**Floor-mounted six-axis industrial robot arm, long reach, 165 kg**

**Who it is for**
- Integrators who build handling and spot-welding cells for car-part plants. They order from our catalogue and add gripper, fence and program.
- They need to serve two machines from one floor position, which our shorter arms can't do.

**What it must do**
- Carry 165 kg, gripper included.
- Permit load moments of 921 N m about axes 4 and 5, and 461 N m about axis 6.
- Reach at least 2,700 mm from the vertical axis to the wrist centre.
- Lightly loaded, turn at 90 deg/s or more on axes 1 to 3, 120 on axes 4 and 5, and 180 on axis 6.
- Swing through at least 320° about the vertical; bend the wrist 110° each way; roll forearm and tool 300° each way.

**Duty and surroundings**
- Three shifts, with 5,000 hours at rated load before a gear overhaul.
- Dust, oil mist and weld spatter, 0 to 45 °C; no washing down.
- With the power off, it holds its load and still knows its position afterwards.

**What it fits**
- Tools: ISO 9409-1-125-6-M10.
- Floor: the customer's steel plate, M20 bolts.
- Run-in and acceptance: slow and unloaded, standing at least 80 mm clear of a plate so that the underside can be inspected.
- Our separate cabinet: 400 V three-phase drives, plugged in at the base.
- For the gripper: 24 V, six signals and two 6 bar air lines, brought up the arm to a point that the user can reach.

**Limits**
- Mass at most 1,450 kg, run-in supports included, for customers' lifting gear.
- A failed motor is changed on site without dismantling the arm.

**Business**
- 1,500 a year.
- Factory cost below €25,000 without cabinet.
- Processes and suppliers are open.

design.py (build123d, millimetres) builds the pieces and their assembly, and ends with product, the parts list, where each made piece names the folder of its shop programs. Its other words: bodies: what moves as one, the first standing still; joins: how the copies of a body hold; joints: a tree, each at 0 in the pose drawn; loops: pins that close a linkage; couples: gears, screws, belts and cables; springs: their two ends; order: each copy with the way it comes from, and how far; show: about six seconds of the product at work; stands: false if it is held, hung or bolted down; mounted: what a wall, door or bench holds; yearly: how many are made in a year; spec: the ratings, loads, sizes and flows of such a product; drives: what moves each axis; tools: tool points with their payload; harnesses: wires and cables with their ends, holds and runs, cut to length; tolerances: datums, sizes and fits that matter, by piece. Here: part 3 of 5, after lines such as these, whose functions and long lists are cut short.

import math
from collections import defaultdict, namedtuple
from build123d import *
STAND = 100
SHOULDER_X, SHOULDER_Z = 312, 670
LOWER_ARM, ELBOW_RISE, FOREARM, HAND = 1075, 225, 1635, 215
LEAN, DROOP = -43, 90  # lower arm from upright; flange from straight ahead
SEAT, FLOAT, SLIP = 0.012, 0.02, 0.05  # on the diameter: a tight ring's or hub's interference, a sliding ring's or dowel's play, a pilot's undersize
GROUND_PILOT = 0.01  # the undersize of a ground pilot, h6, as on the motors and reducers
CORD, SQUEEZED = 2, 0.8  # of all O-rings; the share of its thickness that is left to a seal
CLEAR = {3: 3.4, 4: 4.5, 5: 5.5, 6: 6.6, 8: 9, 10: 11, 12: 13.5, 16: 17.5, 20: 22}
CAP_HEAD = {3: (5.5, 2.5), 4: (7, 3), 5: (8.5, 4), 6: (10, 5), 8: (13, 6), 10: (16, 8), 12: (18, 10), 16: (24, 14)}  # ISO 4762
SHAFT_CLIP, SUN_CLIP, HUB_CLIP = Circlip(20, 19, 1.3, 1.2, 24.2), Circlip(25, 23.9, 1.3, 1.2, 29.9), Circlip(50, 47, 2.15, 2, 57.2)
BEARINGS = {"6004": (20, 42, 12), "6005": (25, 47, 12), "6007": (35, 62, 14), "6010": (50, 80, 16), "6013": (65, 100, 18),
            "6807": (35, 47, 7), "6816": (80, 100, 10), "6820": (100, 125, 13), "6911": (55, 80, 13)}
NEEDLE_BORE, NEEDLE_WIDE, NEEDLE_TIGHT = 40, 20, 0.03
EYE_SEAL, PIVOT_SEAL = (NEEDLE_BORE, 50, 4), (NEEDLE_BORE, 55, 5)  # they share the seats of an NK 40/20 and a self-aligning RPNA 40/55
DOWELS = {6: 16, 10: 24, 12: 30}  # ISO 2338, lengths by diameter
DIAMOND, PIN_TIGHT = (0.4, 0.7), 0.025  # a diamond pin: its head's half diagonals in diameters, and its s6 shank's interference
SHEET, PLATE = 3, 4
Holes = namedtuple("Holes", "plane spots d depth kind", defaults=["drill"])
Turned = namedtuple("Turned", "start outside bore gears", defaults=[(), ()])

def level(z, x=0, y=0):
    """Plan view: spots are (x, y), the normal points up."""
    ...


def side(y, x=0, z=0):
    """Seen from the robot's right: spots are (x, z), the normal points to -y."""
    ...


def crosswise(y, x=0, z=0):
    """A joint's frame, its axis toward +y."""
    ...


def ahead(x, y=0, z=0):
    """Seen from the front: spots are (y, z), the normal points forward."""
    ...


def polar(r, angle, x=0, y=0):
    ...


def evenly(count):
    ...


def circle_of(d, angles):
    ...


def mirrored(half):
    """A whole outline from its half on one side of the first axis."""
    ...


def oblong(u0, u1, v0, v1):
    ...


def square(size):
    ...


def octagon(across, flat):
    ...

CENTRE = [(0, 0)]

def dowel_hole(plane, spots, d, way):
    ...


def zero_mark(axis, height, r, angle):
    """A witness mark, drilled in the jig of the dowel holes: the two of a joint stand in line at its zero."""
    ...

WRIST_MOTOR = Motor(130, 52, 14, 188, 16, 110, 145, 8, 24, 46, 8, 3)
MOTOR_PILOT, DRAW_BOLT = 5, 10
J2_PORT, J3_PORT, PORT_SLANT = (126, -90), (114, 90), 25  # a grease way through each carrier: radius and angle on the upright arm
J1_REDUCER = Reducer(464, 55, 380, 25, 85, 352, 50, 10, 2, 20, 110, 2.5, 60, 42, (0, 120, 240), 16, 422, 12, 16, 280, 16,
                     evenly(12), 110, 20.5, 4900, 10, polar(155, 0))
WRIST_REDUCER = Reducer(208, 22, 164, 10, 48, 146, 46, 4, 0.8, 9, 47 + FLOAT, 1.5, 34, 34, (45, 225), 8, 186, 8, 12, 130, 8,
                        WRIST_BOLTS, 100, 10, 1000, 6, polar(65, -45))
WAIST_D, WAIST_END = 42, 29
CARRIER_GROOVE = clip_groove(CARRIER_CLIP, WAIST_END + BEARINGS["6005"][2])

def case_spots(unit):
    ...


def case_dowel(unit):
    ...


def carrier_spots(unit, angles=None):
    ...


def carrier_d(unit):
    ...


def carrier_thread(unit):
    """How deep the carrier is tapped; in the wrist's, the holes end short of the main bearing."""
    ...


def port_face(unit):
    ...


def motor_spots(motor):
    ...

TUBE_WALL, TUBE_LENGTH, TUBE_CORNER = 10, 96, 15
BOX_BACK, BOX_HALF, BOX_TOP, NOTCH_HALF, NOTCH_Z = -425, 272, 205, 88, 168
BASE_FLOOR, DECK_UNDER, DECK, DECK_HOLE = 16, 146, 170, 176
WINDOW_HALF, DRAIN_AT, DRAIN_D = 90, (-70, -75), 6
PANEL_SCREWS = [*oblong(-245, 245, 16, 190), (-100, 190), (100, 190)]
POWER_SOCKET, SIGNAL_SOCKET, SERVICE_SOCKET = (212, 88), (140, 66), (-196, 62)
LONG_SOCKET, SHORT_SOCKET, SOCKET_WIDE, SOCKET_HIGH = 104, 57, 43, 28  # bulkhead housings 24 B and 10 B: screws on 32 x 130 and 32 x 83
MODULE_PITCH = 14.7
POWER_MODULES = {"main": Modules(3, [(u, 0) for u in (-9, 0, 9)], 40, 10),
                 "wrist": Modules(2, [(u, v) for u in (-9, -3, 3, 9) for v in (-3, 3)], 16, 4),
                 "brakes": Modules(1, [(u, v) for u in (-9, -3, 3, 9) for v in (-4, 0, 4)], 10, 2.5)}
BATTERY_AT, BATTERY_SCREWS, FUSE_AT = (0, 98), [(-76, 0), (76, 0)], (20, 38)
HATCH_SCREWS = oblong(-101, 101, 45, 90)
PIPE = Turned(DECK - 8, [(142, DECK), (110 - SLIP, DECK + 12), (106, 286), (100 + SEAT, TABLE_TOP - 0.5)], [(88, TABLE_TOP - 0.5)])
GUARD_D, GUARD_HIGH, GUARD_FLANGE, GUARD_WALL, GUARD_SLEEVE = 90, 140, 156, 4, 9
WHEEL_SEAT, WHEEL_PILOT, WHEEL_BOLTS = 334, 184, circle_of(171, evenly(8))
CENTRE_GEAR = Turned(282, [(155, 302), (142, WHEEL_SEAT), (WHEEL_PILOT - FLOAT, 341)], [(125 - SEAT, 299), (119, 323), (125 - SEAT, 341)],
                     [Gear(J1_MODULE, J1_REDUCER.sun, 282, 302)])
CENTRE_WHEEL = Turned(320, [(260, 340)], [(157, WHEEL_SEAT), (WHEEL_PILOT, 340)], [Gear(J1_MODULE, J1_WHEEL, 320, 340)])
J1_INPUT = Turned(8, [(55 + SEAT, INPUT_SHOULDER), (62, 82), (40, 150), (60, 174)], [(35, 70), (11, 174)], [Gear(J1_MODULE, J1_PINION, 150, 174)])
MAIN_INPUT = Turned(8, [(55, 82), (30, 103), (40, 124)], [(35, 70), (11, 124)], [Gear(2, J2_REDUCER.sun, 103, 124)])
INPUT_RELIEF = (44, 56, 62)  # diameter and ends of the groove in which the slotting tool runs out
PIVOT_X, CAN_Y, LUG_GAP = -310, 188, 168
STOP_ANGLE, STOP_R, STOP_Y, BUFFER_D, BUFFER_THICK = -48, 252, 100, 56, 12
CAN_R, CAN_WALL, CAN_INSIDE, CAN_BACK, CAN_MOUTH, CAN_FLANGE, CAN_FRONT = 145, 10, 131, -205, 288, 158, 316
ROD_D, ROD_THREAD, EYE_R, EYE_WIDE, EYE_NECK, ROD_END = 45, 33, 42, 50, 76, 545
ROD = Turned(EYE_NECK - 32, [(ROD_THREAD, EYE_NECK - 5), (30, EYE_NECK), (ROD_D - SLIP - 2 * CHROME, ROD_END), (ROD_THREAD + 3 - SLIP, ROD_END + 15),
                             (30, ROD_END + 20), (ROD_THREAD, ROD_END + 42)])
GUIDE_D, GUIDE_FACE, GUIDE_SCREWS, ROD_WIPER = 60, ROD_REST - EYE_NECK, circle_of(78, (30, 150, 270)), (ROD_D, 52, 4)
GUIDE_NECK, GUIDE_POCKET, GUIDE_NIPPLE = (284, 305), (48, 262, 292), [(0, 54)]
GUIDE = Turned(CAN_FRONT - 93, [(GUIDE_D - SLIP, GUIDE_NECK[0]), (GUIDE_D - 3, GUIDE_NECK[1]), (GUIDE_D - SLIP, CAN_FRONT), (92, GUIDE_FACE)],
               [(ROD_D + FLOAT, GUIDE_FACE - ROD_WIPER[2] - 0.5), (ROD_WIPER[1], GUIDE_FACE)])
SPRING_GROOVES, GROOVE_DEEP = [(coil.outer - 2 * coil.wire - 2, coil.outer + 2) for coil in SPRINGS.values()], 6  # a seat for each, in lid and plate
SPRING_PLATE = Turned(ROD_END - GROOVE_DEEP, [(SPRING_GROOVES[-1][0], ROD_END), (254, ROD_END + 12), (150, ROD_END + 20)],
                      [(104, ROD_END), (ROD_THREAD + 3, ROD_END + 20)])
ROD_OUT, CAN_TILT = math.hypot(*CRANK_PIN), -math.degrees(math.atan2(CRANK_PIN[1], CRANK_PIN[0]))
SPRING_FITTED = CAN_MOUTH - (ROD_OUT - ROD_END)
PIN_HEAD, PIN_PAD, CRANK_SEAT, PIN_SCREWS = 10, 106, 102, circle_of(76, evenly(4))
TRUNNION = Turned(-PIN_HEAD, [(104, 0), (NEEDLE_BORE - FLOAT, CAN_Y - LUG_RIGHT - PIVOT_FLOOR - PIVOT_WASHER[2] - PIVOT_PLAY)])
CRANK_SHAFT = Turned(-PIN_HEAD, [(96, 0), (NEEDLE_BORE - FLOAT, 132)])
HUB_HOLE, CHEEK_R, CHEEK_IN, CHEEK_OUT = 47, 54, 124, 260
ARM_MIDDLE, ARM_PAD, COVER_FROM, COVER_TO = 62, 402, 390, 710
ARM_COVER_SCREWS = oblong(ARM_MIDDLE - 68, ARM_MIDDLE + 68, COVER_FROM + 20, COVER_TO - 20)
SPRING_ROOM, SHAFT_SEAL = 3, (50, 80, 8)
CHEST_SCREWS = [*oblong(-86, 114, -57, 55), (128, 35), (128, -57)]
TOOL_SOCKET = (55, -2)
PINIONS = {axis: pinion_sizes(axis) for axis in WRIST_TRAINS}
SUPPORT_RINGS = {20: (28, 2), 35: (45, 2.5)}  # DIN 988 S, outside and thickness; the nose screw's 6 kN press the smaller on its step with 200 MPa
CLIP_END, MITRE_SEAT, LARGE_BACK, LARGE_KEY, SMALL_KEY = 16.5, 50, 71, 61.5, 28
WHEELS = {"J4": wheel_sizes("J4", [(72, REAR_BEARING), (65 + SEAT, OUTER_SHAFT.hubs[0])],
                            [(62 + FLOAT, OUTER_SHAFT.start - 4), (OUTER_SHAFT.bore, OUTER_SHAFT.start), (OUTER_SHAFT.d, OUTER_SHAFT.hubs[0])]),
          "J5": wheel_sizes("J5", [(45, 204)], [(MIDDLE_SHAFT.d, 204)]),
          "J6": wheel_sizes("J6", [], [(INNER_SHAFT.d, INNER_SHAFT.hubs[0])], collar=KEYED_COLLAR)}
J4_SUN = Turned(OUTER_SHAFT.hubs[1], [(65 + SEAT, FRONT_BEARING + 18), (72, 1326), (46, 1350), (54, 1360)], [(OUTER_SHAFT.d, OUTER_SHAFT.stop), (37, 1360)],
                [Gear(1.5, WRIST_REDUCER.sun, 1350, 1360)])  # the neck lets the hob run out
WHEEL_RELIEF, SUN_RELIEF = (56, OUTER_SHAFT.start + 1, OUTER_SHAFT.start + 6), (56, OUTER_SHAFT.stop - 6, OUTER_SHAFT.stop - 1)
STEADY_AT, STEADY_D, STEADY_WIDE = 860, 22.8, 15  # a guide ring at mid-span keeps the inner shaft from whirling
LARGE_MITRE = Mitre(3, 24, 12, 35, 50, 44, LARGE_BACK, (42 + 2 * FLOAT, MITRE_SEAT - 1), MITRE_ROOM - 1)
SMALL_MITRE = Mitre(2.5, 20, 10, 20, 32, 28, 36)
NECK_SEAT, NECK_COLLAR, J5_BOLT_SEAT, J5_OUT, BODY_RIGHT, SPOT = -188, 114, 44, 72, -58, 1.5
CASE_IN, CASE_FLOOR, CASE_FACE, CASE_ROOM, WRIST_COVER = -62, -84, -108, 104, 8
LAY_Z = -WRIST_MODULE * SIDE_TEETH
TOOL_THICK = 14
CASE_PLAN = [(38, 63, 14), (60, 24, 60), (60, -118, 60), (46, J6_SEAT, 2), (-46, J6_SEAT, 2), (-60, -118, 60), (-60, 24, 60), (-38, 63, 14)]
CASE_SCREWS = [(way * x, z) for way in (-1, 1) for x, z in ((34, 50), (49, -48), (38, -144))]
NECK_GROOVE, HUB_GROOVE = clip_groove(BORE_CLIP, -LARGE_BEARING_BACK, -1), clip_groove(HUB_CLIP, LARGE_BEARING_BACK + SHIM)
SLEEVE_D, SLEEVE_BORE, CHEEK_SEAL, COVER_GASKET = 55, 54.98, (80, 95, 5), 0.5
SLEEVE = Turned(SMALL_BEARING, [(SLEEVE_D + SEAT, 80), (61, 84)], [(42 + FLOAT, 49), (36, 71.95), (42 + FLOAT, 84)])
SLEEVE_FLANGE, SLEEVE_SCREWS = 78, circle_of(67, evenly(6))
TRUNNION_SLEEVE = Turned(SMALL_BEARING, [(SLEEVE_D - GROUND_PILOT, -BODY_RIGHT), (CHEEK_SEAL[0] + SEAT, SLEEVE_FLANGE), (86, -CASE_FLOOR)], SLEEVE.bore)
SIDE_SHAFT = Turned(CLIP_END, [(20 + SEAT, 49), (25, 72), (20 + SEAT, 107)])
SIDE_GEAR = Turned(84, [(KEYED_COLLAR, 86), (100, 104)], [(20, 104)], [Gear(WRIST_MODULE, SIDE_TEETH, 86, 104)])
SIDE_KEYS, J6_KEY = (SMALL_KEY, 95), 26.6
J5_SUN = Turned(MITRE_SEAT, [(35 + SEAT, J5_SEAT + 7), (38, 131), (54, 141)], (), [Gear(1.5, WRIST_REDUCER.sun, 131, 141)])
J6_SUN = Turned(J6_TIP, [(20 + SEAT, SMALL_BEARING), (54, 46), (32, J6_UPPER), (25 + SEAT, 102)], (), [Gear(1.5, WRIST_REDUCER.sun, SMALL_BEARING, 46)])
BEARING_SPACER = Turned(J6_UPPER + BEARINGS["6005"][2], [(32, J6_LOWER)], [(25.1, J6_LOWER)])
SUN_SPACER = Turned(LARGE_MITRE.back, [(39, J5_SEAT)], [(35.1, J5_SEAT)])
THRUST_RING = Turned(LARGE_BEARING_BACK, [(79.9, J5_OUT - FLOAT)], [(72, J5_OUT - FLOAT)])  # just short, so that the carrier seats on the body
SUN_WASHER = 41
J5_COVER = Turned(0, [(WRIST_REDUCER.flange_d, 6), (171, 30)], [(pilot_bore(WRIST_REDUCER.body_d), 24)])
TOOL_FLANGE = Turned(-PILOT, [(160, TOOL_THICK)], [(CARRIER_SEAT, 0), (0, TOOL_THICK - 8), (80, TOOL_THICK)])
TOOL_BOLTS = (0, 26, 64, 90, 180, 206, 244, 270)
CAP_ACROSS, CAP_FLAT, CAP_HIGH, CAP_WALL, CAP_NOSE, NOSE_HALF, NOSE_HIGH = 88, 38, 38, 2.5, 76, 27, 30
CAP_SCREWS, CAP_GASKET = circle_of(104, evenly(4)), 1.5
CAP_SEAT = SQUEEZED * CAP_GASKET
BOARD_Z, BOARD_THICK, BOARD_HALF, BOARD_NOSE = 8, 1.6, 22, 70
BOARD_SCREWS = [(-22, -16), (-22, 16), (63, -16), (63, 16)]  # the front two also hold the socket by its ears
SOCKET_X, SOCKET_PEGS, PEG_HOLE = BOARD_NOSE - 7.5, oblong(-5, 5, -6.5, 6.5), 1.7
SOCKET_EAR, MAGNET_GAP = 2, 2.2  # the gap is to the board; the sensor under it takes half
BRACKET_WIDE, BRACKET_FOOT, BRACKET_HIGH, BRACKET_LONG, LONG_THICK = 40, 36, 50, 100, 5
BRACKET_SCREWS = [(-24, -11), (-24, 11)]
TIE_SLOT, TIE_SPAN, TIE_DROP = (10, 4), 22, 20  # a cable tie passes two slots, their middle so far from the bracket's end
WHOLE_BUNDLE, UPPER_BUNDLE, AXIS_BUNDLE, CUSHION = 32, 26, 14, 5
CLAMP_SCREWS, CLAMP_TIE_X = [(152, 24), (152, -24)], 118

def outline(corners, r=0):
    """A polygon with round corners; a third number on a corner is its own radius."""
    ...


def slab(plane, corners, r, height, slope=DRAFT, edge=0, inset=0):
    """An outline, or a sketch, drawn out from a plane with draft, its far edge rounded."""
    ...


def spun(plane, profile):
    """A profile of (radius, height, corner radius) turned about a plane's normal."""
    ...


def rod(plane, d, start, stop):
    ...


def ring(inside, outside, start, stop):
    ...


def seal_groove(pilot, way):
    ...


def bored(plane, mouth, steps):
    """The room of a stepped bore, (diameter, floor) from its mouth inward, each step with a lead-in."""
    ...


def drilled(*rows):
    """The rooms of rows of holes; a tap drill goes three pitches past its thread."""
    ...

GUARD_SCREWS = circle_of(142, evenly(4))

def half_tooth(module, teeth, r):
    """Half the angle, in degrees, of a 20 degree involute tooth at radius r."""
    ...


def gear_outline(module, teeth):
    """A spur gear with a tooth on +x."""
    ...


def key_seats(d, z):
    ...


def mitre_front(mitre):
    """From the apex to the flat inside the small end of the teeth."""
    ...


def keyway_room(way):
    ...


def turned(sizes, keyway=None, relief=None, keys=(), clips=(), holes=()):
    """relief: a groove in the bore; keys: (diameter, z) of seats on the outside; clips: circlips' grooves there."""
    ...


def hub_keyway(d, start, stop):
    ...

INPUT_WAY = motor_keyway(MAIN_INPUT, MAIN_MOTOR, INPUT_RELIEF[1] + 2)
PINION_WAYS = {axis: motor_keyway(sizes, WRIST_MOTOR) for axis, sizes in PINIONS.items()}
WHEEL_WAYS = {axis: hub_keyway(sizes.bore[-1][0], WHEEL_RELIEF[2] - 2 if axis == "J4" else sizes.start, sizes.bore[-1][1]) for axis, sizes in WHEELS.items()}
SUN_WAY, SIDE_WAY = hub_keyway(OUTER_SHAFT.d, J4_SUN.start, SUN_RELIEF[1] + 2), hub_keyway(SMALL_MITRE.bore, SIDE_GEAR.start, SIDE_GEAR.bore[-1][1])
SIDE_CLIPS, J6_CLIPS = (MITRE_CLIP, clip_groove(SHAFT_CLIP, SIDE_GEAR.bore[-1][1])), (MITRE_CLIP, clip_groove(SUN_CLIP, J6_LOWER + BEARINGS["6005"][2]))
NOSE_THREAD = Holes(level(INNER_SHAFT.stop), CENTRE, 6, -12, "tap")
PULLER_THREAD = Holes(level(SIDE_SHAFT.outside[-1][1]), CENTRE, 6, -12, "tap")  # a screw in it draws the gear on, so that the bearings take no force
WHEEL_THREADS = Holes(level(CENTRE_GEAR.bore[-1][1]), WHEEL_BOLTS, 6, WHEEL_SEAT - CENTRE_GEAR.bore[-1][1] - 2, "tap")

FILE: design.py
WHEEL_HOLES = Holes(level(CENTRE_WHEEL.start), WHEEL_BOLTS, CLEAR[6], WHEEL_SEAT + 1 - CENTRE_WHEEL.start)
PIPE_HOLES = [Holes(level(PIPE.start), circle_of(126, evenly(4)), CLEAR[6], 8)]
PIN_HOLES = [Holes(level(-PIN_HEAD), PIN_SCREWS, CLEAR[6], PIN_HEAD), Holes(level(6.5 - PIN_HEAD), PIN_SCREWS, 11, -6.5, "spot"), Holes(level(-PIN_HEAD), CENTRE, 6, 9, "tap")]
TRUNNION_WAYS = [Holes(level(TRUNNION.outside[-1][1]), CENTRE, 6, 1 - TRUNNION.outside[-1][1])]  # from the nipple to the needles
CRANK_WAYS = [Holes(level(0), CENTRE, 5, CHEEK_OUT - CAN_Y - 3),  # from the nipple to the gap between the two rows of needles
              Holes(Plane(Pos(NEEDLE_BORE / 2, 0, CHEEK_OUT - CAN_Y - 2) * Rot(0, 81, 0)).offset(1), CENTRE, 2.5, -20)]
J5_COVER_HOLES = [Holes(level(0), case_spots(WRIST_REDUCER), CLEAR[8], 6), Holes(level(J5_COVER.outside[-1][1]), CENTRE, 6, -8.5, "tap")]  # grease outlet
GUIDE_HOLES = [Holes(level(GUIDE_FACE), GUIDE_SCREWS, CLEAR[6], CAN_FRONT - GUIDE_FACE - 1), Holes(ahead(GUIDE_D / 2), [(0, GUIDE_NECK[0] + 4)], 4, -8)]
SLEEVE_HOLES = {"screw holes": Holes(level(-CASE_FLOOR), SLEEVE_SCREWS, CLEAR[6], CASE_FLOOR - BODY_RIGHT),
                "screw seats": Holes(level(SLEEVE_FLANGE), SLEEVE_SCREWS, 11, -CASE_FLOOR - SLEEVE_FLANGE, "spot")}
SUN_THREAD = Holes(level(J5_SUN.start), CENTRE, 8, 17, "tap")
TOOL_SEAT = TOOL_THICK - 8.5
TOOL_HOLES = [Holes(level(TOOL_THICK), carrier_spots(WRIST_REDUCER, TOOL_BOLTS), CLEAR[8], -TOOL_THICK),
              Holes(level(TOOL_SEAT), carrier_spots(WRIST_REDUCER, TOOL_BOLTS), 14, 8.5, "spot"),
              Holes(level(TOOL_THICK), circle_of(125, range(45, 360, 60)), 10, -TOOL_THICK - 3.5, "tap"),
              Holes(level(TOOL_THICK), circle_of(125, [135]), 10, -TOOL_THICK - 1, "ream"),
              zero_mark(level(0), TOOL_SEAT, TOOL_FLANGE.outside[0][0] / 2, 180), dowel_hole(level(0), [WRIST_REDUCER.dowel_at], WRIST_REDUCER.dowel, 1)]


def make_cable_pipe():
    return turned(PIPE, holes=PIPE_HOLES)


def make_centre_gear():
    return turned(CENTRE_GEAR, holes=[WHEEL_THREADS])


def make_centre_wheel():
    return turned(CENTRE_WHEEL, holes=[WHEEL_HOLES])


def make_j1_input_gear():
    return turned(J1_INPUT, INPUT_WAY, INPUT_RELIEF)


def make_main_input_gear():
    return turned(MAIN_INPUT, INPUT_WAY, INPUT_RELIEF)


def make_pinion(axis):
    return turned(PINIONS[axis], PINION_WAYS[axis])


def make_wheel(axis):
    return turned(WHEELS[axis], WHEEL_WAYS[axis], WHEEL_RELIEF if axis == "J4" else None)


def make_j4_sun():
    return turned(J4_SUN, SUN_WAY, SUN_RELIEF)


def make_j5_sun():
    return turned(J5_SUN, keys=[(LARGE_MITRE.bore, LARGE_KEY)], holes=[SUN_THREAD])


def make_sun_spacer():
    return turned(SUN_SPACER)


def make_thrust_ring():
    return turned(THRUST_RING)


def make_j6_sun():
    return turned(J6_SUN, keys=[(SMALL_MITRE.bore, J6_KEY)], clips=J6_CLIPS)


def make_bearing_spacer():
    return turned(BEARING_SPACER)


def make_side_gear():
    return turned(SIDE_GEAR, SIDE_WAY)


def make_side_shaft():
    return turned(SIDE_SHAFT, keys=[(SMALL_MITRE.bore, z) for z in SIDE_KEYS], clips=SIDE_CLIPS, holes=[PULLER_THREAD])


def make_bearing_sleeve():
    return turned(SLEEVE)


def make_trunnion_sleeve():
    return turned(TRUNNION_SLEEVE, holes=SLEEVE_HOLES.values())


def make_j5_cover():
    return turned(J5_COVER, holes=J5_COVER_HOLES)


def make_tool_flange():
    return turned(TOOL_FLANGE, holes=TOOL_HOLES)


def make_trunnion_pin():
    return turned(TRUNNION, holes=PIN_HOLES + TRUNNION_WAYS)


def make_crank_pin():
    return turned(CRANK_SHAFT, holes=PIN_HOLES + CRANK_WAYS)


def make_balancer_rod():
    return turned(ROD)


def make_rod_guide():
    return turned(GUIDE, relief=GUIDE_POCKET, holes=GUIDE_HOLES)


def make_spring_plate():
    with BuildPart() as part:
        add(turned(SPRING_PLATE))
        add([ring(*groove, SPRING_PLATE.start, ROD_END) for groove in SPRING_GROOVES[:-1]], mode=Mode.SUBTRACT)
    return part.part


def shaft_sizes(shaft):
    seat, (rear, front), past = shaft.d + SEAT, shaft.hubs, SUPPORT_RINGS[shaft.d][1] if shaft.d in SUPPORT_RINGS else 1
    return Turned(shaft.start, [(seat, rear + past), (shaft.d + 1, front - past), (seat, shaft.stop)])


def make_support_ring(d):
    outside, thick = SUPPORT_RINGS[d]
    return ring(d + 0.07, outside, 0, thick)


def make_drive_shaft(shaft):
    (seat, rear), (bar, front), _ = shaft_sizes(shaft).outside
    with BuildPart() as part:
        add([turned(Turned(shaft.start, [(seat, shaft.stop)])), rod(Plane.XY, bar, rear, front)])
        add([room for z in shaft.keys for room in key_seats(shaft.d, z)], mode=Mode.SUBTRACT)
        if shaft.bore:
            add(rod(Plane.XY, shaft.bore, shaft.start, shaft.stop), mode=Mode.SUBTRACT)
        else:
            add([ring(shaft.d + SEAT, shaft.d + 2, STEADY_AT, STEADY_AT + STEADY_WIDE), *drilled(NOSE_THREAD)], mode=Mode.SUBTRACT)
    return part.part


EYE_FLATS, EYE_SEAT = 50, EYE_SEAL[1] - NEEDLE_TIGHT
EYE_THREAD = Holes(ahead(-EYE_NECK), CENTRE, ROD_THREAD, 36, "tap")
EYE_LOCK = Holes(level(EYE_WIDE / 2), [(16 - EYE_NECK, 0)], 6, -11, "tap")  # a set screw keeps the rod from turning


def eye_outline():
    with BuildSketch() as sketch:
        Circle(EYE_R)
        Rectangle(EYE_NECK, EYE_FLATS, align=(Align.MAX, Align.CENTER))
        fillet(sketch.vertices().filter_by_position(Axis.X, -EYE_R, 0), 25)
    return sketch.sketch


def make_rod_eye():
    with BuildPart() as part:
        extrude(eye_outline(), EYE_WIDE / 2, both=True)
        add([bored(Plane.XY, EYE_WIDE / 2, [(EYE_SEAT, -EYE_WIDE)]), *drilled(EYE_THREAD, EYE_LOCK)], mode=Mode.SUBTRACT)
    return part.part


def make_spring(coil):
    return ring(coil.outer - 2 * coil.wire, coil.outer, 0, SPRING_FITTED)


TUBE_HOLE = Holes(level(STAND / 2), CENTRE, CLEAR[20], -STAND - 1)  # through both walls: the base is bolted to the upper, and the lower to the plate


def make_stand_tube():
    with BuildPart() as part:
        with BuildSketch(Plane.XZ):
            RectangleRounded(STAND, STAND, TUBE_CORNER)
            RectangleRounded(STAND - 2 * TUBE_WALL, STAND - 2 * TUBE_WALL, TUBE_CORNER - TUBE_WALL, mode=Mode.SUBTRACT)
        extrude(amount=TUBE_LENGTH / 2, both=True)
        add(drilled(TUBE_HOLE), mode=Mode.SUBTRACT)
    return part.part


# ================================================================ sheet pieces (each lies on z = 0)
def socket_screws(length, at=(0, 0)):
    return oblong(at[0] - 16, at[0] + 16, at[1] - length / 2 - 13, at[1] + length / 2 + 13)


PANEL_THICK, SOCKET_FLANGE = 5, 4  # an M4 x 8 engages one diameter
PANEL_SOCKETS = [(POWER_SOCKET, LONG_SOCKET), (SIGNAL_SOCKET, SHORT_SOCKET), (SERVICE_SOCKET, SHORT_SOCKET)]

HATCH_THREADS = Holes(level(PLATE), [*((BATTERY_AT[0] + u, BATTERY_AT[1] + v) for u, v in BATTERY_SCREWS), FUSE_AT], 4, -PLATE - 2, "tap")
AIR_PORTS, AIR_BORE = [(-58, 0), (-34, 0)], 4
PANEL_THREADS = Holes(level(PANEL_THICK), [spot for at, length in PANEL_SOCKETS for spot in socket_screws(length, at)], 4, -PANEL_THICK - 2, "tap")
CHEST_THREADS = Holes(level(PLATE), [(TOOL_SOCKET[0] + u, TOOL_SOCKET[1]) for u in (-76, 40)], 4, -PLATE - 2, "tap")
WRIST_COVER_HOLES = [Holes(level(WRIST_COVER), CASE_SCREWS, CLEAR[5], -WRIST_COVER), Holes(level(3.5), CASE_SCREWS, 10, WRIST_COVER - 3.5, "spot"),
                     Holes(level(WRIST_COVER), [(0, 27)], 6, -WRIST_COVER - 2.5, "tap")]


def plate(blank, thick, *holes):
    with BuildPart() as part:
        extrude(blank, thick)
        add(drilled(*holes), mode=Mode.SUBTRACT)
    return part.part


def gasket(edge, window, screws, thick):
    with BuildPart() as part:
        with BuildSketch():
            add(outline(edge))
            add(outline(window), mode=Mode.SUBTRACT)
            for spot, d in screws:
                with Locations(spot):
                    Circle(d / 2, mode=Mode.SUBTRACT)
        extrude(amount=thick)
    return part.part


def panel_blank():
    half = BOX_HALF - 5
    with BuildSketch() as blank:
        add(outline([(-half, 3), (half, 3), (half, BOX_TOP - 1), (NOTCH_HALF, BOX_TOP - 1), (NOTCH_HALF, NOTCH_Z), (-NOTCH_HALF, NOTCH_Z),
                     (-NOTCH_HALF, BOX_TOP - 1), (-half, BOX_TOP - 1)], 5))
        for at, length in PANEL_SOCKETS:
            with Locations(at):
                RectangleRounded(35, length + 8, 3, mode=Mode.SUBTRACT)
        with Locations(*PANEL_SCREWS):
            Circle(CLEAR[8] / 2, mode=Mode.SUBTRACT)
    return blank.sketch


def make_connector_panel():
    return plate(panel_blank(), PANEL_THICK, PANEL_THREADS)


def hatch_blank():
    half = [(94, 12), (94, 33), (110, 33), (110, 102), (94, 102), (94, 150)]
    with BuildSketch() as blank:
        add(outline([*half, *((-u, v) for u, v in half[::-1])], 5))
        with Locations(*HATCH_SCREWS):
            Circle(CLEAR[6] / 2, mode=Mode.SUBTRACT)
    return blank.sketch


def make_battery_hatch():
    return plate(hatch_blank(), PLATE, HATCH_THREADS)


def sun_washer_blank():
    with BuildSketch() as blank:
        Circle(SUN_WASHER / 2)
        Circle(CLEAR[8] / 2, mode=Mode.SUBTRACT)
    return blank.sketch


def make_sun_washer():
    return plate(sun_washer_blank(), PLATE)


def elbow_cover_blank():
    with BuildSketch() as blank:
        add(outline([(-98, -68), (184, -68), (184, 127), (136, 127), (66, 76, 30), (-98, 76)], 6))
        with Locations(*CHEST_SCREWS):
            Circle(CLEAR[6] / 2, mode=Mode.SUBTRACT)
        with Locations(TOOL_SOCKET):
            Circle(13, mode=Mode.SUBTRACT)
            with Locations(*AIR_PORTS):
                Circle(6.5, mode=Mode.SUBTRACT)
    return blank.sketch


def make_elbow_cover():
    return plate(elbow_cover_blank(), PLATE, CHEST_THREADS)


def wrist_cover_blank():
    return outline(CASE_PLAN)


COVER_FLUTE, FLUTE_LONG, FLUTE_WIDE = level(WRIST_COVER - 1, 0, -41), 70, 8


def make_wrist_cover():
    with BuildPart() as part:
        add(plate(wrist_cover_blank(), WRIST_COVER, *WRIST_COVER_HOLES))
        with BuildSketch(COVER_FLUTE):
            SlotCenterToCenter(FLUTE_LONG, FLUTE_WIDE)
        extrude(amount=WRIST_COVER, mode=Mode.SUBTRACT)
    return part.part


GASKET_WINDOW = [(52, 52, 51), (52, -23, 40), (22, LAY_Z / 2, 4), (52, LAY_Z + 23, 40), (52, LAY_Z - 52, 51)]
WRIST_GASKET = (CASE_PLAN, [*GASKET_WINDOW, *((-x, z, r) for x, z, r in GASKET_WINDOW[::-1])], [(spot, CLEAR[5]) for spot in CASE_SCREWS], COVER_GASKET)


def make_wrist_gasket():
    return gasket(*WRIST_GASKET)


def folded(line, thick, wide, screws):
    """A strip bent along a line of (x, z) corners through the middle of the sheet, inside radius one thickness."""
    with BuildPart() as part:
        with BuildSketch(Plane.XZ):
            with BuildLine():
                FilletPolyline(*line, radius=1.5 * thick)
            trace(line_width=thick)
        extrude(amount=wide / 2, both=True)
        add(drilled(Holes(level(0), screws, CLEAR[6], thick)), mode=Mode.SUBTRACT)
    return part.part


def bracket_sizes(high, thick):
    return [(-BRACKET_FOOT, thick / 2), (-thick / 2, thick / 2), (-thick / 2, high)], thick, BRACKET_WIDE, BRACKET_SCREWS


COVER_MIDDLE = (COVER_FROM + COVER_TO) / 2
ARM_COVER = ([(-80, 1), (-48, 1), (-48, 47), (48, 47), (48, 1), (80, 1)], 2, COVER_TO - COVER_FROM,
             [(x - ARM_MIDDLE, z - COVER_MIDDLE) for x, z in ARM_COVER_SCREWS])


def tie_slots():
    with BuildSketch() as slots:
        with GridLocations(TIE_SPAN, 0, 2, 1):
            SlotOverall(*TIE_SLOT, rotation=90)
    return slots.sketch


def make_tie_bracket():
    with BuildPart() as part:
        add(folded(*bracket_sizes(BRACKET_HIGH, SHEET)))
        with BuildSketch(Plane((0, 0, BRACKET_HIGH - TIE_DROP), (0, 0, 1), (1, 0, 0))):
            add(tie_slots())
        extrude(amount=-SHEET, mode=Mode.SUBTRACT)
    return part.part


# A long bracket carries a clamp, with the bundle across its upright or along it.
CLAMP_ACROSS, CLAMP_ALONG = Plane((0, 0, 57), (0, 0, 1), (1, 0, 0)), Plane((0, BRACKET_SCREWS[0][0], BRACKET_LONG - BRACKET_WIDE / 2), (0, -1, 0), (1, 0, 0))
LONG_THREADS = [Holes(seat, BRACKET_SCREWS, 6, -LONG_THICK - 2, "tap") for seat in (CLAMP_ACROSS, CLAMP_ALONG)]


def make_long_bracket():
    with BuildPart() as part:
        add(folded(*bracket_sizes(BRACKET_LONG, LONG_THICK)))
        add(drilled(*LONG_THREADS), mode=Mode.SUBTRACT)
    return part.part


def clamp_blank():
    with BuildSketch() as blank:
        add(outline(oblong(CLAMP_TIE_X - 18, 161, -34, 34), 5))
        with Locations(*CLAMP_SCREWS):
            Circle(CLEAR[6] / 2, mode=Mode.SUBTRACT)
        add(Pos(CLAMP_TIE_X, 0) * tie_slots(), mode=Mode.SUBTRACT)
    return blank.sketch


def make_clamp_plate():
    return plate(clamp_blank(), SHEET)


def make_arm_cover():
    return folded(*ARM_COVER)


# ================================================================ cable guard of J1
GUARD_TOP_R = GUARD_D / 2 - GUARD_HIGH * math.tan(math.radians(1))


def guard_room():
    return spun(Plane.XY, [(0, 0), (GUARD_D / 2 - 1, 0), (GUARD_D / 2 - GUARD_WALL, 3), (GUARD_TOP_R - GUARD_WALL, GUARD_HIGH), (0, GUARD_HIGH)])


def make_cable_guard():
    with BuildPart() as part:
        add(spun(Plane.XY, [(0, 0), (GUARD_FLANGE / 2, 0), (GUARD_FLANGE / 2 - 0.2, GUARD_WALL, 1), (GUARD_D / 2, GUARD_WALL, 4), (GUARD_TOP_R, GUARD_HIGH, 2), (0, GUARD_HIGH)]))
        add([guard_room(), *drilled(Holes(level(0), GUARD_SCREWS, GUARD_SLEEVE + 0.2, GUARD_WALL))], mode=Mode.SUBTRACT)
        split(bisect_by=Plane(Pos(GUARD_FLANGE / 2 - 0.5) * Rot(0, 89.4, 0)), keep=Keep.BOTTOM)  # a flat for the gate
    return part.part


# ================================================================ encoder (z from the motor's end cover, socket toward +x)
PLUG_HOLE, PLUG_Z, CAP_DRAFT = 18, 18, 3


def cap_body(wall=0):
    """The outside of the encoder cap or, with its wall, the room in it."""
    with BuildPart() as body:
        add(slab(level(0), octagon(CAP_ACROSS - 2 * wall, CAP_FLAT - 0.8 * wall), 8 - wall, CAP_HIGH - wall, CAP_DRAFT, 4 - wall))
        add(slab(level(0), oblong(20, CAP_NOSE - wall, wall - NOSE_HALF, NOSE_HALF - wall), 7 - wall, NOSE_HIGH - wall, CAP_DRAFT, 3.5 - wall))
        if not wall:
            add([slab(Plane((0, 0, 0), (*spot, 0), (0, 0, 1)), oblong(36, 58, -6, 6), 5.5, 3, CAP_DRAFT) for spot in CAP_SCREWS])
    return body.part


def cap_holes():
    return [rod(ahead(0, 0, PLUG_Z - CAP_SEAT), PLUG_HOLE, CAP_NOSE - 6, CAP_NOSE + 40), *drilled(Holes(level(0), CAP_SCREWS, CLEAR[4], 4))]


def make_encoder_cap():
    with BuildPart() as part:
        add(cap_body())
        add(slab(level(0), oblong(CAP_NOSE - 1, CAP_NOSE + 0.5, -4, 4), 0, 2.5, 1))  # a pad for the gate
        add([cap_body(CAP_WALL), *cap_holes()], mode=Mode.SUBTRACT)
    return part.part


def cap_rim(inset):
    across, flat, nose = CAP_ACROSS / 2 - inset, CAP_FLAT / 2 - inset / 2, NOSE_HALF - inset
    return mirrored([(CAP_NOSE - inset, nose, 7 - inset), (across + flat - nose, nose, 2), (flat, across, 8 - inset), (-flat, across, 8 - inset), (-across, flat, 8 - inset)])


ENCODER_GASKET = (cap_rim(0), cap_rim(4), [], CAP_GASKET)


def make_encoder_gasket():
    return gasket(*ENCODER_GASKET)


def make_plug_grommet():
    bore, outside = 7.35, PLUG_HOLE / 2 + 0.2  # moulded tight
    return spun(ahead(CAP_NOSE, 0, PLUG_Z), [(bore, -4), (outside, -4), (outside, -0.4), (10.5, -0.4), (10.5, 1), (bore, 1)])


BOARD_BACK = -28


def make_encoder_board():
    with BuildPart() as part:
        add(slab(level(0), oblong(BOARD_BACK, BOARD_NOSE, -BOARD_HALF, BOARD_HALF), 0, BOARD_THICK, 0))
        add(drilled(Holes(level(0), BOARD_SCREWS, 3.2, BOARD_THICK), Holes(level(0, SOCKET_X), SOCKET_PEGS, PEG_HOLE, BOARD_THICK)), mode=Mode.SUBTRACT)
    return part.part


def make_encoder_socket():
    with BuildPart() as part:
        add(slab(level(BOARD_Z + BOARD_THICK), oblong(56, BOARD_NOSE, -9, 9), 1, 16, 0))
        add(slab(level(BOARD_Z + BOARD_THICK), oblong(59, 67, -20, 20), 3, SOCKET_EAR, 0))
        add([rod(ahead(0, 0, PLUG_Z), 12, BOARD_NOSE - 10, BOARD_NOSE), *drilled(Holes(level(BOARD_Z + BOARD_THICK), BOARD_SCREWS[2:], 3.2, SOCKET_EAR))], mode=Mode.SUBTRACT)
    return part.part


ENCODER_PLUG_END = BOARD_NOSE + 42


def make_encoder_plug():
    return spun(ahead(BOARD_NOSE, 0, PLUG_Z), [(0, -8), (6, -8), (6, 0), (7.5, 0), (7.5, 26), (4, 42), (0, 42)])


# ================================================================ servo motors (flange on z = 0, shaft toward +z, sockets toward +x)
Plug = namedtuple("Plug", "d thread z stand reach")
POWER_PLUG, BRAKE_PLUG, WRIST_PLUG = Plug(40, 35, -170, 72, 52), Plug(21, 17, -46, 46, 44), Plug(30, 23, -160, 38, 44)  # MIL-DTL-5015 size 22, M17, M23
SOCKET_PAD = 8


def motor_bearing(motor):
    """Outside diameter and width of the rotor's bearings."""
    return 2 * motor.shaft, motor.shaft // 2


def make_motor_housing(motor, plugs):
    half, pilot, (race, wide) = motor.square / 2, (motor.pilot - GROUND_PILOT) / 2, motor_bearing(motor)
    with BuildPart() as part:
        add(slab(level(0), square(motor.square), 10, -motor.flange, 0, 1.5))
        for start, stop, less in ((0, 68, 0), (68, motor.body - 58, 2), (motor.body - 58, motor.body, 0)):  # front shield, laminations, brake housing
            add(slab(level(-start), octagon(motor.square - less, motor.flat - less / 2), 3, start - stop, 0))
        add(spun(Plane.XY, [(0, 0), (pilot, 0), (pilot, MOTOR_PILOT, 1), (0, MOTOR_PILOT)]))
        for plug in plugs:
            add([slab(ahead(half - 2, 0, plug.z), square(plug.d + 6), 4, SOCKET_PAD + 2, 0), rod(ahead(half, 0, plug.z), plug.thread, 0, SOCKET_PAD + 10)])
        add([rod(Plane.XY, motor.square - 24, -motor.body, -26), rod(Plane.XY, race, -26, wide - 26), rod(Plane.XY, motor.shaft + 0.2, -26, MOTOR_PILOT),
             seal_groove(motor.pilot, -1)], mode=Mode.SUBTRACT)
        add(drilled(Holes(level(0), motor_spots(motor), CLEAR[motor.screw], -motor.flange)), mode=Mode.SUBTRACT)
    return part.part


def make_motor_stator(motor):
    return spun(Plane.XY, [(motor.square / 4 + 1, -30, 8), (motor.square / 2 - 12, -30, 8), (motor.square / 2 - 12, 50 - motor.body, 8),
                           (motor.square / 4 + 1, 50 - motor.body, 8)])


def make_motor_rotor(motor):
    back = -motor.body
    with BuildPart() as part:
        add(turned(Turned(back - motor.cover - BOARD_Z + MAGNET_GAP, [(10, back - 8), (motor.shaft, back + 32), (motor.square - 50, back + 36), (motor.shaft, back + 60),
                                                              (motor.square / 2, -40), (motor.shaft, MOTOR_PILOT + 0.2), (motor.shaft + 8, 8), (motor.shaft, motor.reach)])))
        add(slab(Plane((motor.shaft / 2 - 4, 0, 0), (0, 0, 1), (1, 0, 0)), oblong(12, 0.75 * motor.reach, -motor.key / 2, motor.key / 2), 3, 4 + motor.key_top, 0))
        add(rod(Plane.XY, DRAW_BOLT, motor.reach - 22, motor.reach), mode=Mode.SUBTRACT)
    return part.part


def make_motor_brake(motor):
    """Magnet body and pressure plate on the two sides of the rotor's disc; it carries the rear bearing."""
    back, (race, wide) = -motor.body, motor_bearing(motor)
    with BuildPart() as part:
        add(ring(motor.shaft + 10, motor.square - 24, back, back + 42))
        add([rod(Plane.XY, motor.square - 46, back + 31.8, back + 36.2), rod(Plane.XY, race, back, back + wide)], mode=Mode.SUBTRACT)
    return part.part


def make_motor_bearing(motor):
    race, wide = motor_bearing(motor)
    return ring(motor.shaft + SLIP, race, 0, wide)


def end_screws(motor):
    return circle_of(motor.square - 4, (-158, -68, 68, 158))


def make_motor_end(motor):
    """The red end cover, its outer face on z = 0."""
    with BuildPart() as part:
        add(slab(level(-motor.cover), octagon(motor.square, motor.flat), 5, motor.cover, 4, 2.5))
        add(slab(level(-4), oblong(20, CAP_NOSE, -NOSE_HALF, NOSE_HALF), 7, 4, 0))
        with Locations(*BOARD_SCREWS):
            Cylinder(3.2, BOARD_Z, align=(Align.CENTER, Align.CENTER, Align.MIN))
        if motor is WRIST_MOTOR:
            with Locations(*end_screws(motor)):
                Cylinder(3.5, 4)
        else:
            add(drilled(Holes(level(0), end_screws(motor), 4, -11)), mode=Mode.SUBTRACT)
        add([rod(level(0, *spot), 10, 0, CAP_SEAT) for spot in CAP_SCREWS])
        add(rod(Plane.XY, motor.shaft + 2, -motor.cover, 0), mode=Mode.SUBTRACT)
        add(drilled(Holes(level(CAP_SEAT), CAP_SCREWS, 4, -10), Holes(level(BOARD_Z), BOARD_SCREWS, 3, -8)), mode=Mode.SUBTRACT)
    return part.part


def make_angle_plug(plug):
    """It screws onto a socket along -z; the cable leaves toward +x."""
    r = plug.d / 2
    with BuildPart() as part:
        add(spun(Plane.XY, [(plug.thread / 2, 0), (r, 0, 1), (r, 16, 1), (0.8 * r, 17), (0.8 * r, plug.stand + 0.8 * r, 0.7 * r), (0, plug.stand + 0.8 * r),
                            (0, 12), (plug.thread / 2, 12)]))
        add(spun(ahead(0, 0, plug.stand), [(0, 0), (0.7 * r, 0), (0.7 * r, plug.reach - 22), (0.9 * r, plug.reach - 21), (0.9 * r, plug.reach - 10),
                                           (0.5 * r, plug.reach), (0, plug.reach)]))
    return part.part


# ================================================================ cycloidal reducers (seat of the case on z = 0, output toward +z)
def disc_zone(unit):
    """Where the two lobed discs lie, and the thickness of one."""
    low = unit.race - unit.spigot + 2
    return low, low + 2 * unit.disc + 3, unit.disc


def crank_spots(unit):
    return circle_of(unit.module * (unit.sun + unit.crank), unit.cranks)


def pillars(unit):
    """The carrier's pillars stand between the cranks: their places and their diameter."""
    reach = unit.pin_circle / 2 - unit.pin_d - unit.race / 2
    return circle_of(reach + unit.bore / 2, [angle + 180 / len(unit.cranks) for angle in unit.cranks]), 0.55 * (reach - unit.bore / 2)


def make_reducer_case(unit):
    low, high, _ = disc_zone(unit)
    body, inside = (unit.body_d - GROUND_PILOT) / 2, unit.pin_circle / 2
    with BuildPart() as part:
        add(spun(Plane.XY, [(inside, -unit.spigot), (body, -unit.spigot, 1.5), (body, 0), (unit.flange_d / 2, 0, 1.5), (unit.flange_d / 2, unit.flange, 1.5), (body, unit.flange),
                            (body, unit.output - 6, 1.5), (inside + 4, unit.output - 6), (inside + 4, unit.output - 13), (inside, unit.output - 13)]))
        with BuildSketch(level(low)):
            with PolarLocations(inside, unit.pins, rotate=True):
                Circle(unit.pin_d / 2)
        extrude(amount=high - low)
        add([seal_groove(unit.body_d, 1), *drilled(Holes(level(0), case_spots(unit), CLEAR[unit.case_screw], unit.flange))], mode=Mode.SUBTRACT)
        add(drilled(Holes(level(0), case_dowel(unit), unit.dowel + FLOAT, unit.flange)), mode=Mode.SUBTRACT)
        if unit is J1_REDUCER:
            add(drilled(Holes(level(unit.flange), case_spots(unit), 20, -13)), mode=Mode.SUBTRACT)
    return part.part


def make_reducer_carrier(unit):
    low, high, _ = disc_zone(unit)
    race, bore, (spots, pillar) = unit.pin_circle / 2 - unit.race, unit.bore / 2, pillars(unit)
    shoulder, pilot = min(high + unit.race, unit.output - 14), (carrier_d(unit) - GROUND_PILOT) / 2
    with BuildPart() as part:
        add(ring(unit.bore, 2 * race, -unit.spigot, low))
        add(spun(Plane.XY, [(bore, high), (race, high), (race, shoulder), (pilot, shoulder), (pilot, unit.output, 1), (bore, unit.output)]))
        add(drilled(Holes(level(low), spots, pillar, high - low)))
        add(drilled(Holes(level(-unit.spigot), crank_spots(unit), unit.race + 4, high + 7 + unit.spigot),
                    Holes(level(unit.output), carrier_spots(unit), unit.carrier_screw, -carrier_thread(unit)),
                    Holes(level(unit.output), [unit.dowel_at], unit.dowel + FLOAT, -DOWELS[unit.dowel] / 2 - 1)), mode=Mode.SUBTRACT)
        add(Pos(0, 0, unit.output) * seal_groove(unit.face_seal, -1), mode=Mode.SUBTRACT)
        if unit is J1_REDUCER:
            drain = DRAIN_AT[0], -DRAIN_AT[1]
            add(drilled(Holes(level(unit.output), PIPE_HOLES[0].spots, 6, -14), Holes(level(high), [drain], DRAIN_D, unit.output)), mode=Mode.SUBTRACT)
            add(Pos(*drain, unit.output) * seal_groove(DRAIN_D, -1), mode=Mode.SUBTRACT)
        if unit.port:
            way = Rot(0, PORT_SLANT, 0) * rod(Plane.XY, DRAIN_D, 1.2 * (high - unit.output), DRAIN_D)
            add([port_face(unit) * room for room in (way, seal_groove(DRAIN_D, -1))], mode=Mode.SUBTRACT)
        if unit is WRIST_REDUCER:
            add(ring(WAIST_D, unit.bore + 1, high, WAIST_END))
            add([rod(Plane.XY, *CARRIER_GROOVE), bored(Plane.XY, unit.output, [(unit.bore, WAIST_END)]), bored(Plane.XY, -unit.spigot, [(unit.bore, low)])], mode=Mode.SUBTRACT)
    return part.part


def make_reducer_bearing(unit):
    """One of the preloaded pair of angular-contact bearings that carries the joint."""
    return ring(unit.pin_circle - 2 * unit.race + SLIP, unit.pin_circle, 0, main_bearing_wide(unit))


def main_bearing_wide(unit):
    return min(unit.race, unit.output - 14 - disc_zone(unit)[1]) - 0.1


def make_reducer_seal(unit):
    return make_lip_seal(carrier_d(unit), unit.pin_circle + 8, 7)


def make_reducer_crank(unit):
    """A spur gear and two opposed eccentrics on needle rollers."""
    low, high, thick = disc_zone(unit)
    turn = unit.cranks[0] * (1 + unit.sun / unit.crank) + 180 - 180 / unit.crank
    with BuildPart() as part:
        with BuildSketch(level(-unit.spigot - 2)):
            add(gear_outline(unit.module, unit.crank), rotation=turn)
        extrude(amount=-unit.face)
        add(rod(Plane.XY, unit.race + 4 - SLIP, -unit.spigot - 2, high + 6.9))
        add([rod(level(z, way * unit.throw), 2 * unit.race + 4 - SLIP, 0, thick) for way, z in ((1, low + 1), (-1, low + 2 + thick))])
    return part.part


def make_reducer_disc(unit, way):
    """A disc with one lobe fewer than there are pins; way is the side to which its eccentrics stand."""
    circle, pin, throw, count = unit.pin_circle / 2, unit.pin_d / 2 + 0.15, way * unit.throw, 8 * (unit.pins - 1)
    rim = []
    for k in range(count):
        t = 2 * math.pi * k / count
        centre = Vector(circle * math.cos(t) - throw * math.cos(unit.pins * t), circle * math.sin(t) - throw * math.sin(unit.pins * t))
        outward = Vector(circle * math.cos(t) - throw * unit.pins * math.cos(unit.pins * t), circle * math.sin(t) - throw * unit.pins * math.sin(unit.pins * t))
        rim.append(centre - outward.normalized() * pin)
    spots, pillar = pillars(unit)
    with BuildPart() as part:
        with BuildSketch():
            add(Face(Wire([Edge.make_three_point_arc(rim[k - 1], rim[k], rim[k + 1]) for k in range(0, count, 2)])))
            Circle(unit.bore / 2 + unit.throw + 1, mode=Mode.SUBTRACT)
            with Locations(*crank_spots(unit)):
                Circle(unit.race + 2, mode=Mode.SUBTRACT)
            with Locations(*spots):
                Circle(pillar / 2 + unit.throw + 0.5, mode=Mode.SUBTRACT)
        extrude(amount=disc_zone(unit)[2])
    return part.part


# ================================================================ other bought parts
def make_mitre_gear(mitre):
    """A straight mitre gear, the apex of its cones at the origin, a tooth and the keyway on +x."""
    cone, slant = mitre.module * mitre.teeth / math.sqrt(2), math.sqrt(0.5)
    small = 1 - mitre.face / cone
    at = lambda rise: ((cone + rise) * slant, (cone - rise) * slant)
    root, tip = at(-1.25 * mitre.module), at(mitre.module)
    r = mitre.topped and mitre.topped / 2
    crest, gap = [(r, r * tip[1] / tip[0]), (r, sum(tip) - r)] if r else [tip], []
    for rise in (-1.25, -0.6, 0, 0.55, 1.15):
        r, z = at(rise * mitre.module)
        half = half_tooth(mitre.module, mitre.teeth / slant, cone + rise * mitre.module) / slant
        gap = [Vector(*polar(r, half), z), *gap, Vector(*polar(r, 360 / mitre.teeth - half), z)]
    with BuildPart() as part:
        add(spun(Plane.XY, [(mitre.bore / 2, mitre_front(mitre)), (root[0] * small, mitre_front(mitre)), (tip[0] * small, tip[1] * small), *crest, at(-1.6 * mitre.module),
                            (mitre.hub / 2 + 4, mitre.shoulder), ((mitre.hub + SEAT) / 2, mitre.shoulder), ((mitre.hub + SEAT) / 2, mitre.back), (mitre.bore / 2, mitre.back)]))
        cutter = Solid.make_loft([Wire.make_polygon([point * (z / point.Z) for point in gap]) for z in (0.5 * tip[1], 1.05 * root[1])], ruled=True)
        with PolarLocations(0, mitre.teeth):
            add(cutter, mode=Mode.SUBTRACT)
        add([bored(Plane.XY, mitre.back, [(mitre.bore, 0)]), keyway_room(hub_keyway(mitre.bore, 0, mitre.back))], mode=Mode.SUBTRACT)
        if mitre.recess:
            add([bored(Plane.XY, mitre_front(mitre), [mitre.recess]), ring(HUB_CLIP.groove, HUB_CLIP.rim, *HUB_GROOVE[1:])], mode=Mode.SUBTRACT)
    return part.part


def make_bearing_ring(name, outer):
    """The row of balls is a rib on the inner ring, which runs in the outer ring's race."""
    bore, outside, wide = BEARINGS[name]
    land, race = (bore + share * (outside - bore) for share in (0.37, 0.7))
    radial, axial = (0.6, 0.03) if outer else (0, 0)
    back, a, b, low, high = (outside if outer else bore) / 2, (land + radial) / 2, (race + radial) / 2, 0.3 * wide - axial, 0.7 * wide + axial
    return spun(Plane.XY, [(back, 0), (a, 0), (a, low), (b, low), (b, high), (a, high), (a, wide), (back, wide)])


def make_lip_seal(shaft, outside, wide):
    a, b = shaft / 2 - 0.4, outside / 2 + 0.2  # lip and jacket are moulded tight
    return spun(Plane.XY, [(a + 1, 0), (b, 0), (b, wide), (b - 1.5, wide), (b - 1.5, 2), (a + 2.5, 2), (a + 1.5, wide - 1), (a, wide - 1), (a, wide - 3)])


def make_o_ring(bore):
    with BuildPart() as part:
        Torus((bore + CORD) / 2, CORD / 2)
    return part.part


def make_key(sizes):
    return slab(level(0), oblong(-sizes.long / 2, sizes.long / 2, -sizes.wide / 2, sizes.wide / 2), 0.3, sizes.high, 0)


def make_circlip(clip):
    """It tapers toward its gap, so that it springs round."""
    taper = (clip.rim - clip.groove) / 8
    with BuildPart() as part:
        with BuildSketch():
            for d, y in sorted([(clip.groove, 0), (clip.rim - 2 * taper, -taper)], reverse=True):
                with Locations((0, y)):
                    Circle(d / 2, mode=Mode.ADD if 2 * d > clip.groove + clip.rim else Mode.SUBTRACT)
            Rectangle(clip.groove / 6, clip.groove, align=(Align.CENTER, Align.MIN), mode=Mode.SUBTRACT)
        extrude(amount=clip.thick)
    return part.part


def make_wave_spring():
    thick, outside, inside, pitch = 0.6, 99, 88, 22
    rise = SPRING_ROOM + 0.3 - thick  # bent further than it sits
    with BuildPart() as part:
        with BuildSketch(Plane.XZ):
            wave = [(k * pitch, rise * (k % 2) - 0.15) for k in range(-3, 4)]
            add(outline([*wave, *((x, z + thick) for x, z in wave[::-1])]))
        extrude(amount=outside, both=True)
        add(ring(inside, outside, -1, SPRING_ROOM + 1), mode=Mode.INTERSECT)
    return part.part


def make_dowel(d):
    return turned(Turned(0, [(d, DOWELS[d])]))


def make_diamond_pin(d):
    """Its head is relieved along x, so that it clocks a flange and leaves the centring to the pilot"""
    short, long = (share * d for share in DIAMOND)
    with BuildPart() as part:
        add(make_dowel(d))
        add(ring(0, d + PIN_TIGHT, 1, DOWELS[d] / 2))
        add(ring(1.5 * short, 2 * d, DOWELS[d] / 2, DOWELS[d] / 2 + 1), mode=Mode.SUBTRACT)  # the grinding relief between shank and head
        with BuildSketch(level(DOWELS[d] / 2)):
            Circle(d)
            Polygon((short, 0), (0, long), (-short, 0), (0, -long), align=None, mode=Mode.SUBTRACT)
        extrude(amount=DOWELS[d] / 2, mode=Mode.SUBTRACT)
    return part.part


def make_cable_clamp(bundle):
    """A wide steel loop round a rubber cushion, its tail on z = 0; the bundle runs along y."""
    axis = crosswise(0, bundle / 2, bundle / 2 + CUSHION)
    with BuildPart() as part:
        add(slab(level(0), oblong(-BRACKET_FOOT, bundle / 2, -BRACKET_WIDE / 2, BRACKET_WIDE / 2), 2, SHEET, 0))
        add(spun(axis, [(r, way * BRACKET_WIDE / 2, edge) for r, way, edge in ((bundle / 2, -1, 3), (bundle / 2 + CUSHION - 0.5, -1, 1),
                                                                               (bundle / 2 + CUSHION - 0.5, 1, 1), (bundle / 2, 1, 3))]))
        add(drilled(Holes(level(0), BRACKET_SCREWS, CLEAR[6], SHEET)), mode=Mode.SUBTRACT)
    return part.part


def make_pipe_grommet():
    seat = PIPE.bore[0][0] / 2 + 0.3  # moulded tight
    return spun(Plane.XY, [(seat - 4, 14), (seat - 4, -8, 7), (seat + 9, -8, 3), (seat + 9, 0), (seat, 0), (seat, 14, 1)])


def hexagon(across, start, stop):
    return slab(level(start), [polar(across / math.sqrt(3), angle) for angle in range(0, 360, 60)], 0, stop - start, 0)


def make_cap_screw(d, length):
    head, socket = CAP_HEAD[d]
    tip = min(0.6, 0.12 * d)
    with BuildPart() as part:
        add(spun(Plane.XY, [(0, -length), (d / 2 - tip, -length), (d / 2, tip - length), (d / 2, 0), (head / 2, 0), (head / 2, 0.9 * d), (head / 2 - 0.09 * d, d), (0, d)]))
        add(hexagon(socket, 0.45 * d, d), mode=Mode.SUBTRACT)
    return part.part


def make_hex_bolt(d, length, across, head):
    with BuildPart() as part:
        add([hexagon(across, 0, head), rod(Plane.XY, d, -length, 0)])
    return part.part


def make_nut(d, across, high):
    with BuildPart() as part:
        add(hexagon(across, 0, high))
        Hole(d / 2)
    return part.part


def make_set_screw(d, length):
    with BuildPart() as part:
        add(rod(Plane.XY, d, -length, 0))
        add(hexagon(d / 2, -length / 2, 0), mode=Mode.SUBTRACT)
    return part.part


def make_nipple(d):
    with BuildPart() as part:
        add([hexagon(d + 2, 0, 3), spun(Plane.XY, [(0, -6), (d / 2, -6), (d / 2, 1), (2.2, 4), (2.2, 6), (3.3, 7), (2.2, 10), (0, 10)])])
    return part.part


def make_drain_pipe():
    """The grease outlet of J1: down from the deck and out of the right window, with its cap."""
    drop, reach = DECK_UNDER - 42, 290
    with BuildPart() as part:
        with BuildLine(Plane.YZ):
            FilletPolyline((0, 0), (0, -drop), (-reach, -drop), radius=70)
        with BuildSketch():
            Circle(6)
            Circle(4, mode=Mode.SUBTRACT)
        sweep()
        add([ring(8, 12, 0, 11), ring(8, 18, -14, 0), side(-reach, 0, -drop).location * hexagon(19, 0, 22)])
    return part.part


GREASE_RISE, GREASE_REACH, GREASE_TURN = 20, 155, -64


def make_grease_pipe():
    """It leads the gear chest's inlet over the motors, to where a gun reaches it."""
    along_it = ahead(0, 0, GREASE_RISE)
    with BuildPart() as part:
        add([rod(Plane.XY, 10, -9, 0), hexagon(16, 0, GREASE_RISE + 8), rod(along_it, 13, 0, GREASE_REACH)])
        add([rod(Plane.XY, 5, -9, GREASE_RISE + 4), rod(along_it, 6, 0, GREASE_REACH), rod(along_it, 10, GREASE_REACH - 8, GREASE_REACH)], mode=Mode.SUBTRACT)
    return part.part


def make_eyebolt():
    with BuildPart() as part:
        add(spun(Plane.XY, [(0, -17), (5, -17), (5, 0), (12.5, 0), (12.5, 5), (6, 10), (0, 10)]))
        with Locations((0, 0, 27)):
            Torus(17.5, 5, rotation=(90, 0, 0))
    return part.part


def make_buffer(d):
    return spun(Plane.XY, [(0, -14), (5, -14), (5, 0), (d / 2, 0), (d / 2 - 1, BUFFER_THICK, 3), (6, BUFFER_THICK), (6, 5), (0, 5)])


def make_sealing_cap(d, high):
    r = d / 2 + 0.3  # moulded tight
    return spun(Plane.XY, [(0, 0), (r, 0, 1), (r, -high), (r - 1.5, -high), (r - 1.5, -1.5), (0, -1.5)])


POWER_INSERTS = [modules.contacts for modules in POWER_MODULES.values() for _ in range(modules.count)]
SIGNAL_INSERTS = [[(u, v) for u in range(-10, 11, 4) for v in range(-21, 22, 7)]]


def make_panel_socket(length, inserts=(), hood=False):
    """A heavy-duty bulkhead housing with its inserts and locking lever; with hood, the plug that sits on it."""
    half = length / 2
    with BuildPart() as part:
        add(slab(level(0), oblong(-SOCKET_WIDE / 2, SOCKET_WIDE / 2, -half - 18, half + 18), 4, SOCKET_FLANGE, 0))
        add(slab(level(0), oblong(-21, 21, -half - 7, half + 7), 6, SOCKET_HIGH, 0))
        add(slab(level(0), oblong(-17, 17, -half - 3, half + 3), 3, -12, 0))
        if hood:
            add(slab(level(SOCKET_HIGH), oblong(-21, 21, -half - 6, half + 6), 6, 52, 3, 5))
        else:
            add(slab(level(SOCKET_HIGH), oblong(-17, 17, -half - 4, half + 4), 3, -14, 0), mode=Mode.SUBTRACT)
            pitch = MODULE_PITCH if len(inserts) > 1 else length
            for k, contacts in enumerate(inserts):
                v = (k - (len(inserts) - 1) / 2) * pitch
                add(slab(level(10, 0, v), oblong(-13, 13, 0.2 - pitch / 2, pitch / 2 - 0.2), 1, SOCKET_HIGH - 8, 0))
                add(drilled(Holes(level(SOCKET_HIGH + 2, 0, v), contacts, 5 if len(contacts) < 4 else 3, -8)), mode=Mode.SUBTRACT)
        add([slab(side(way * (half + 7)), [(-6, 10), (6, 8), (33, 32), (27, 38)], 2, -2 * way, 0) for way in (-1, 1)])
        add(rod(crosswise(0, 29, 34), 8, -half - 8, half + 8))
        add(drilled(Holes(level(0), socket_screws(length), CLEAR[4], SOCKET_FLANGE)), mode=Mode.SUBTRACT)
    return part.part


def make_gland():
    with BuildPart() as part:
        add([hexagon(30, 0, 6), spun(Plane.XY, [(0, 6), (14, 6), (14, 28, 7), (6, 28), (6, 22), (0, 22)])])
    return part.part


def make_tool_socket():
    """A strip with the round signal socket and two air couplings."""
    with BuildPart() as part:
        add(slab(level(0), oblong(-84, 96, -16, 16), 2, SOCKET_FLANGE, 0))
        add(spun(Plane.XY, [(0, -12), (12, -12), (12, 0), (15, 0), (15, 22), (17, 22), (17, 40, 2), (0, 40)]))
        add(drilled(Holes(level(0), AIR_PORTS, 16, 20), Holes(level(0), AIR_PORTS, 12, -12)))
        add(drilled(Holes(level(-12), AIR_PORTS, AIR_BORE, 32)), mode=Mode.SUBTRACT)
        add(drilled(Holes(level(0), [(u - TOOL_SOCKET[0], 0) for u, _ in CHEST_THREADS.spots], CLEAR[4], SOCKET_FLANGE)), mode=Mode.SUBTRACT)
    return part.part


CELL_D, CELL_LENGTH, CELL_SPOTS = 34.2, 61.5, oblong(-32, 32, -21, 21)  # IEC LR20


def make_battery_case():
    with BuildPart() as part:
        add([*(slab(level(0), oblong(-68, 68, 2 * way, 40 * way), 1, CELL_D / 2 + 6.5, 0) for way in (-1, 1)), slab(level(0), oblong(-83, 83, -8, 8), 4, SOCKET_FLANGE, 0)])
        add([rod(ahead(u, v, 2 + CELL_D / 2), CELL_D + 0.2, -CELL_LENGTH / 2, CELL_LENGTH / 2) for u, v in CELL_SPOTS], mode=Mode.SUBTRACT)
        add(drilled(Holes(level(0), BATTERY_SCREWS, CLEAR[4], SOCKET_FLANGE)), mode=Mode.SUBTRACT)
    return part.part


FUSE_MIDDLE, FUSE_HIGH = 21, 15


def make_fuse_holder():
    with BuildPart() as part:
        add([slab(level(0), oblong(-6, 10, -5, 5), 2, SOCKET_FLANGE, 0), slab(level(0, FUSE_MIDDLE), oblong(-14, 14, -5, 5), 1, FUSE_HIGH, 0)])
        Hole(CLEAR[4] / 2)
    return part.part


STUD_COLLAR = 5


def make_earth_stud():
    """A stud with a collar and, over the room for a ring terminal, its nut."""
    with BuildPart() as part:
        add([rod(Plane.XY, 6, -9, 14), hexagon(13, 0, STUD_COLLAR), hexagon(10, STUD_COLLAR + 1.5, STUD_COLLAR + 6.5)])
    return part.part


# ================================================================ where each copy sits, how it moves and when it goes in
PLACES, BODIES = defaultdict(list), defaultdict(list, base=[])
JOINS, JOINTS, COUPLES, DRIVES = [], [], [], []
FLIP = Rot(180, 0, 0)

BASE = Pos(0, 0, STAND)
ARM = BASE * Pos(SHOULDER_X, 0, SHOULDER_Z) * Rot(0, LEAN, 0)
ELBOW = ARM * Pos(0, 0, LOWER_ARM) * Rot(0, -LEAN, 0)
FORE = ELBOW * Pos(0, 0, ELBOW_RISE)
WRIST = FORE * Pos(FOREARM, 0, 0)
CAN = BASE * Pos(PIVOT_X, CAN_Y, SHOULDER_Z) * Rot(0, CAN_TILT, 0)
UP, DOWN, FRONT, BACK, LEFT, RIGHT = [0, 0, 1], [0, 0, -1], [1, 0, 0], [-1, 0, 0], [0, 1, 0], [0, -1, 0]


def point(frame, x=0, y=0, z=0):
    return list((frame * Pos(x, y, z)).position)


def toward(frame, x=0, y=0, z=1):
    return list((frame * Pos(x, y, z)).position - frame.position)


def along(frame, z, turn=0):
    return frame * Pos(0, 0, z) * Rot(0, 0, turn)


def put(piece, body, place):
    PLACES[piece].append(place)
    BODIES[body].append(f"{piece}-{len(PLACES[piece])}")
    return BODIES[body][-1]


def step(copies, way=None, travel=60, then=None):
    copies = [copies] if isinstance(copies, str) else copies
    if then:
        return {"put": copies, "path": [[travel * share for share in way], then]}
    return {"put": copies, "from": way, "travel": travel} if way else {"put": copies}


def group(name, steps, *way_in):
    return [{"group": name, "steps": steps}, step("@" + name, *way_in)]


def press(copy, *others):
    JOINS.extend([copy, other, "press"] for other in others)
    return copy


def hinge(name, on, frame, moves=None, **more):
    JOINTS.append({"name": name, "type": "hinge", "on": on, "moves": moves or name, "at": point(frame), "axis": toward(frame), **more})
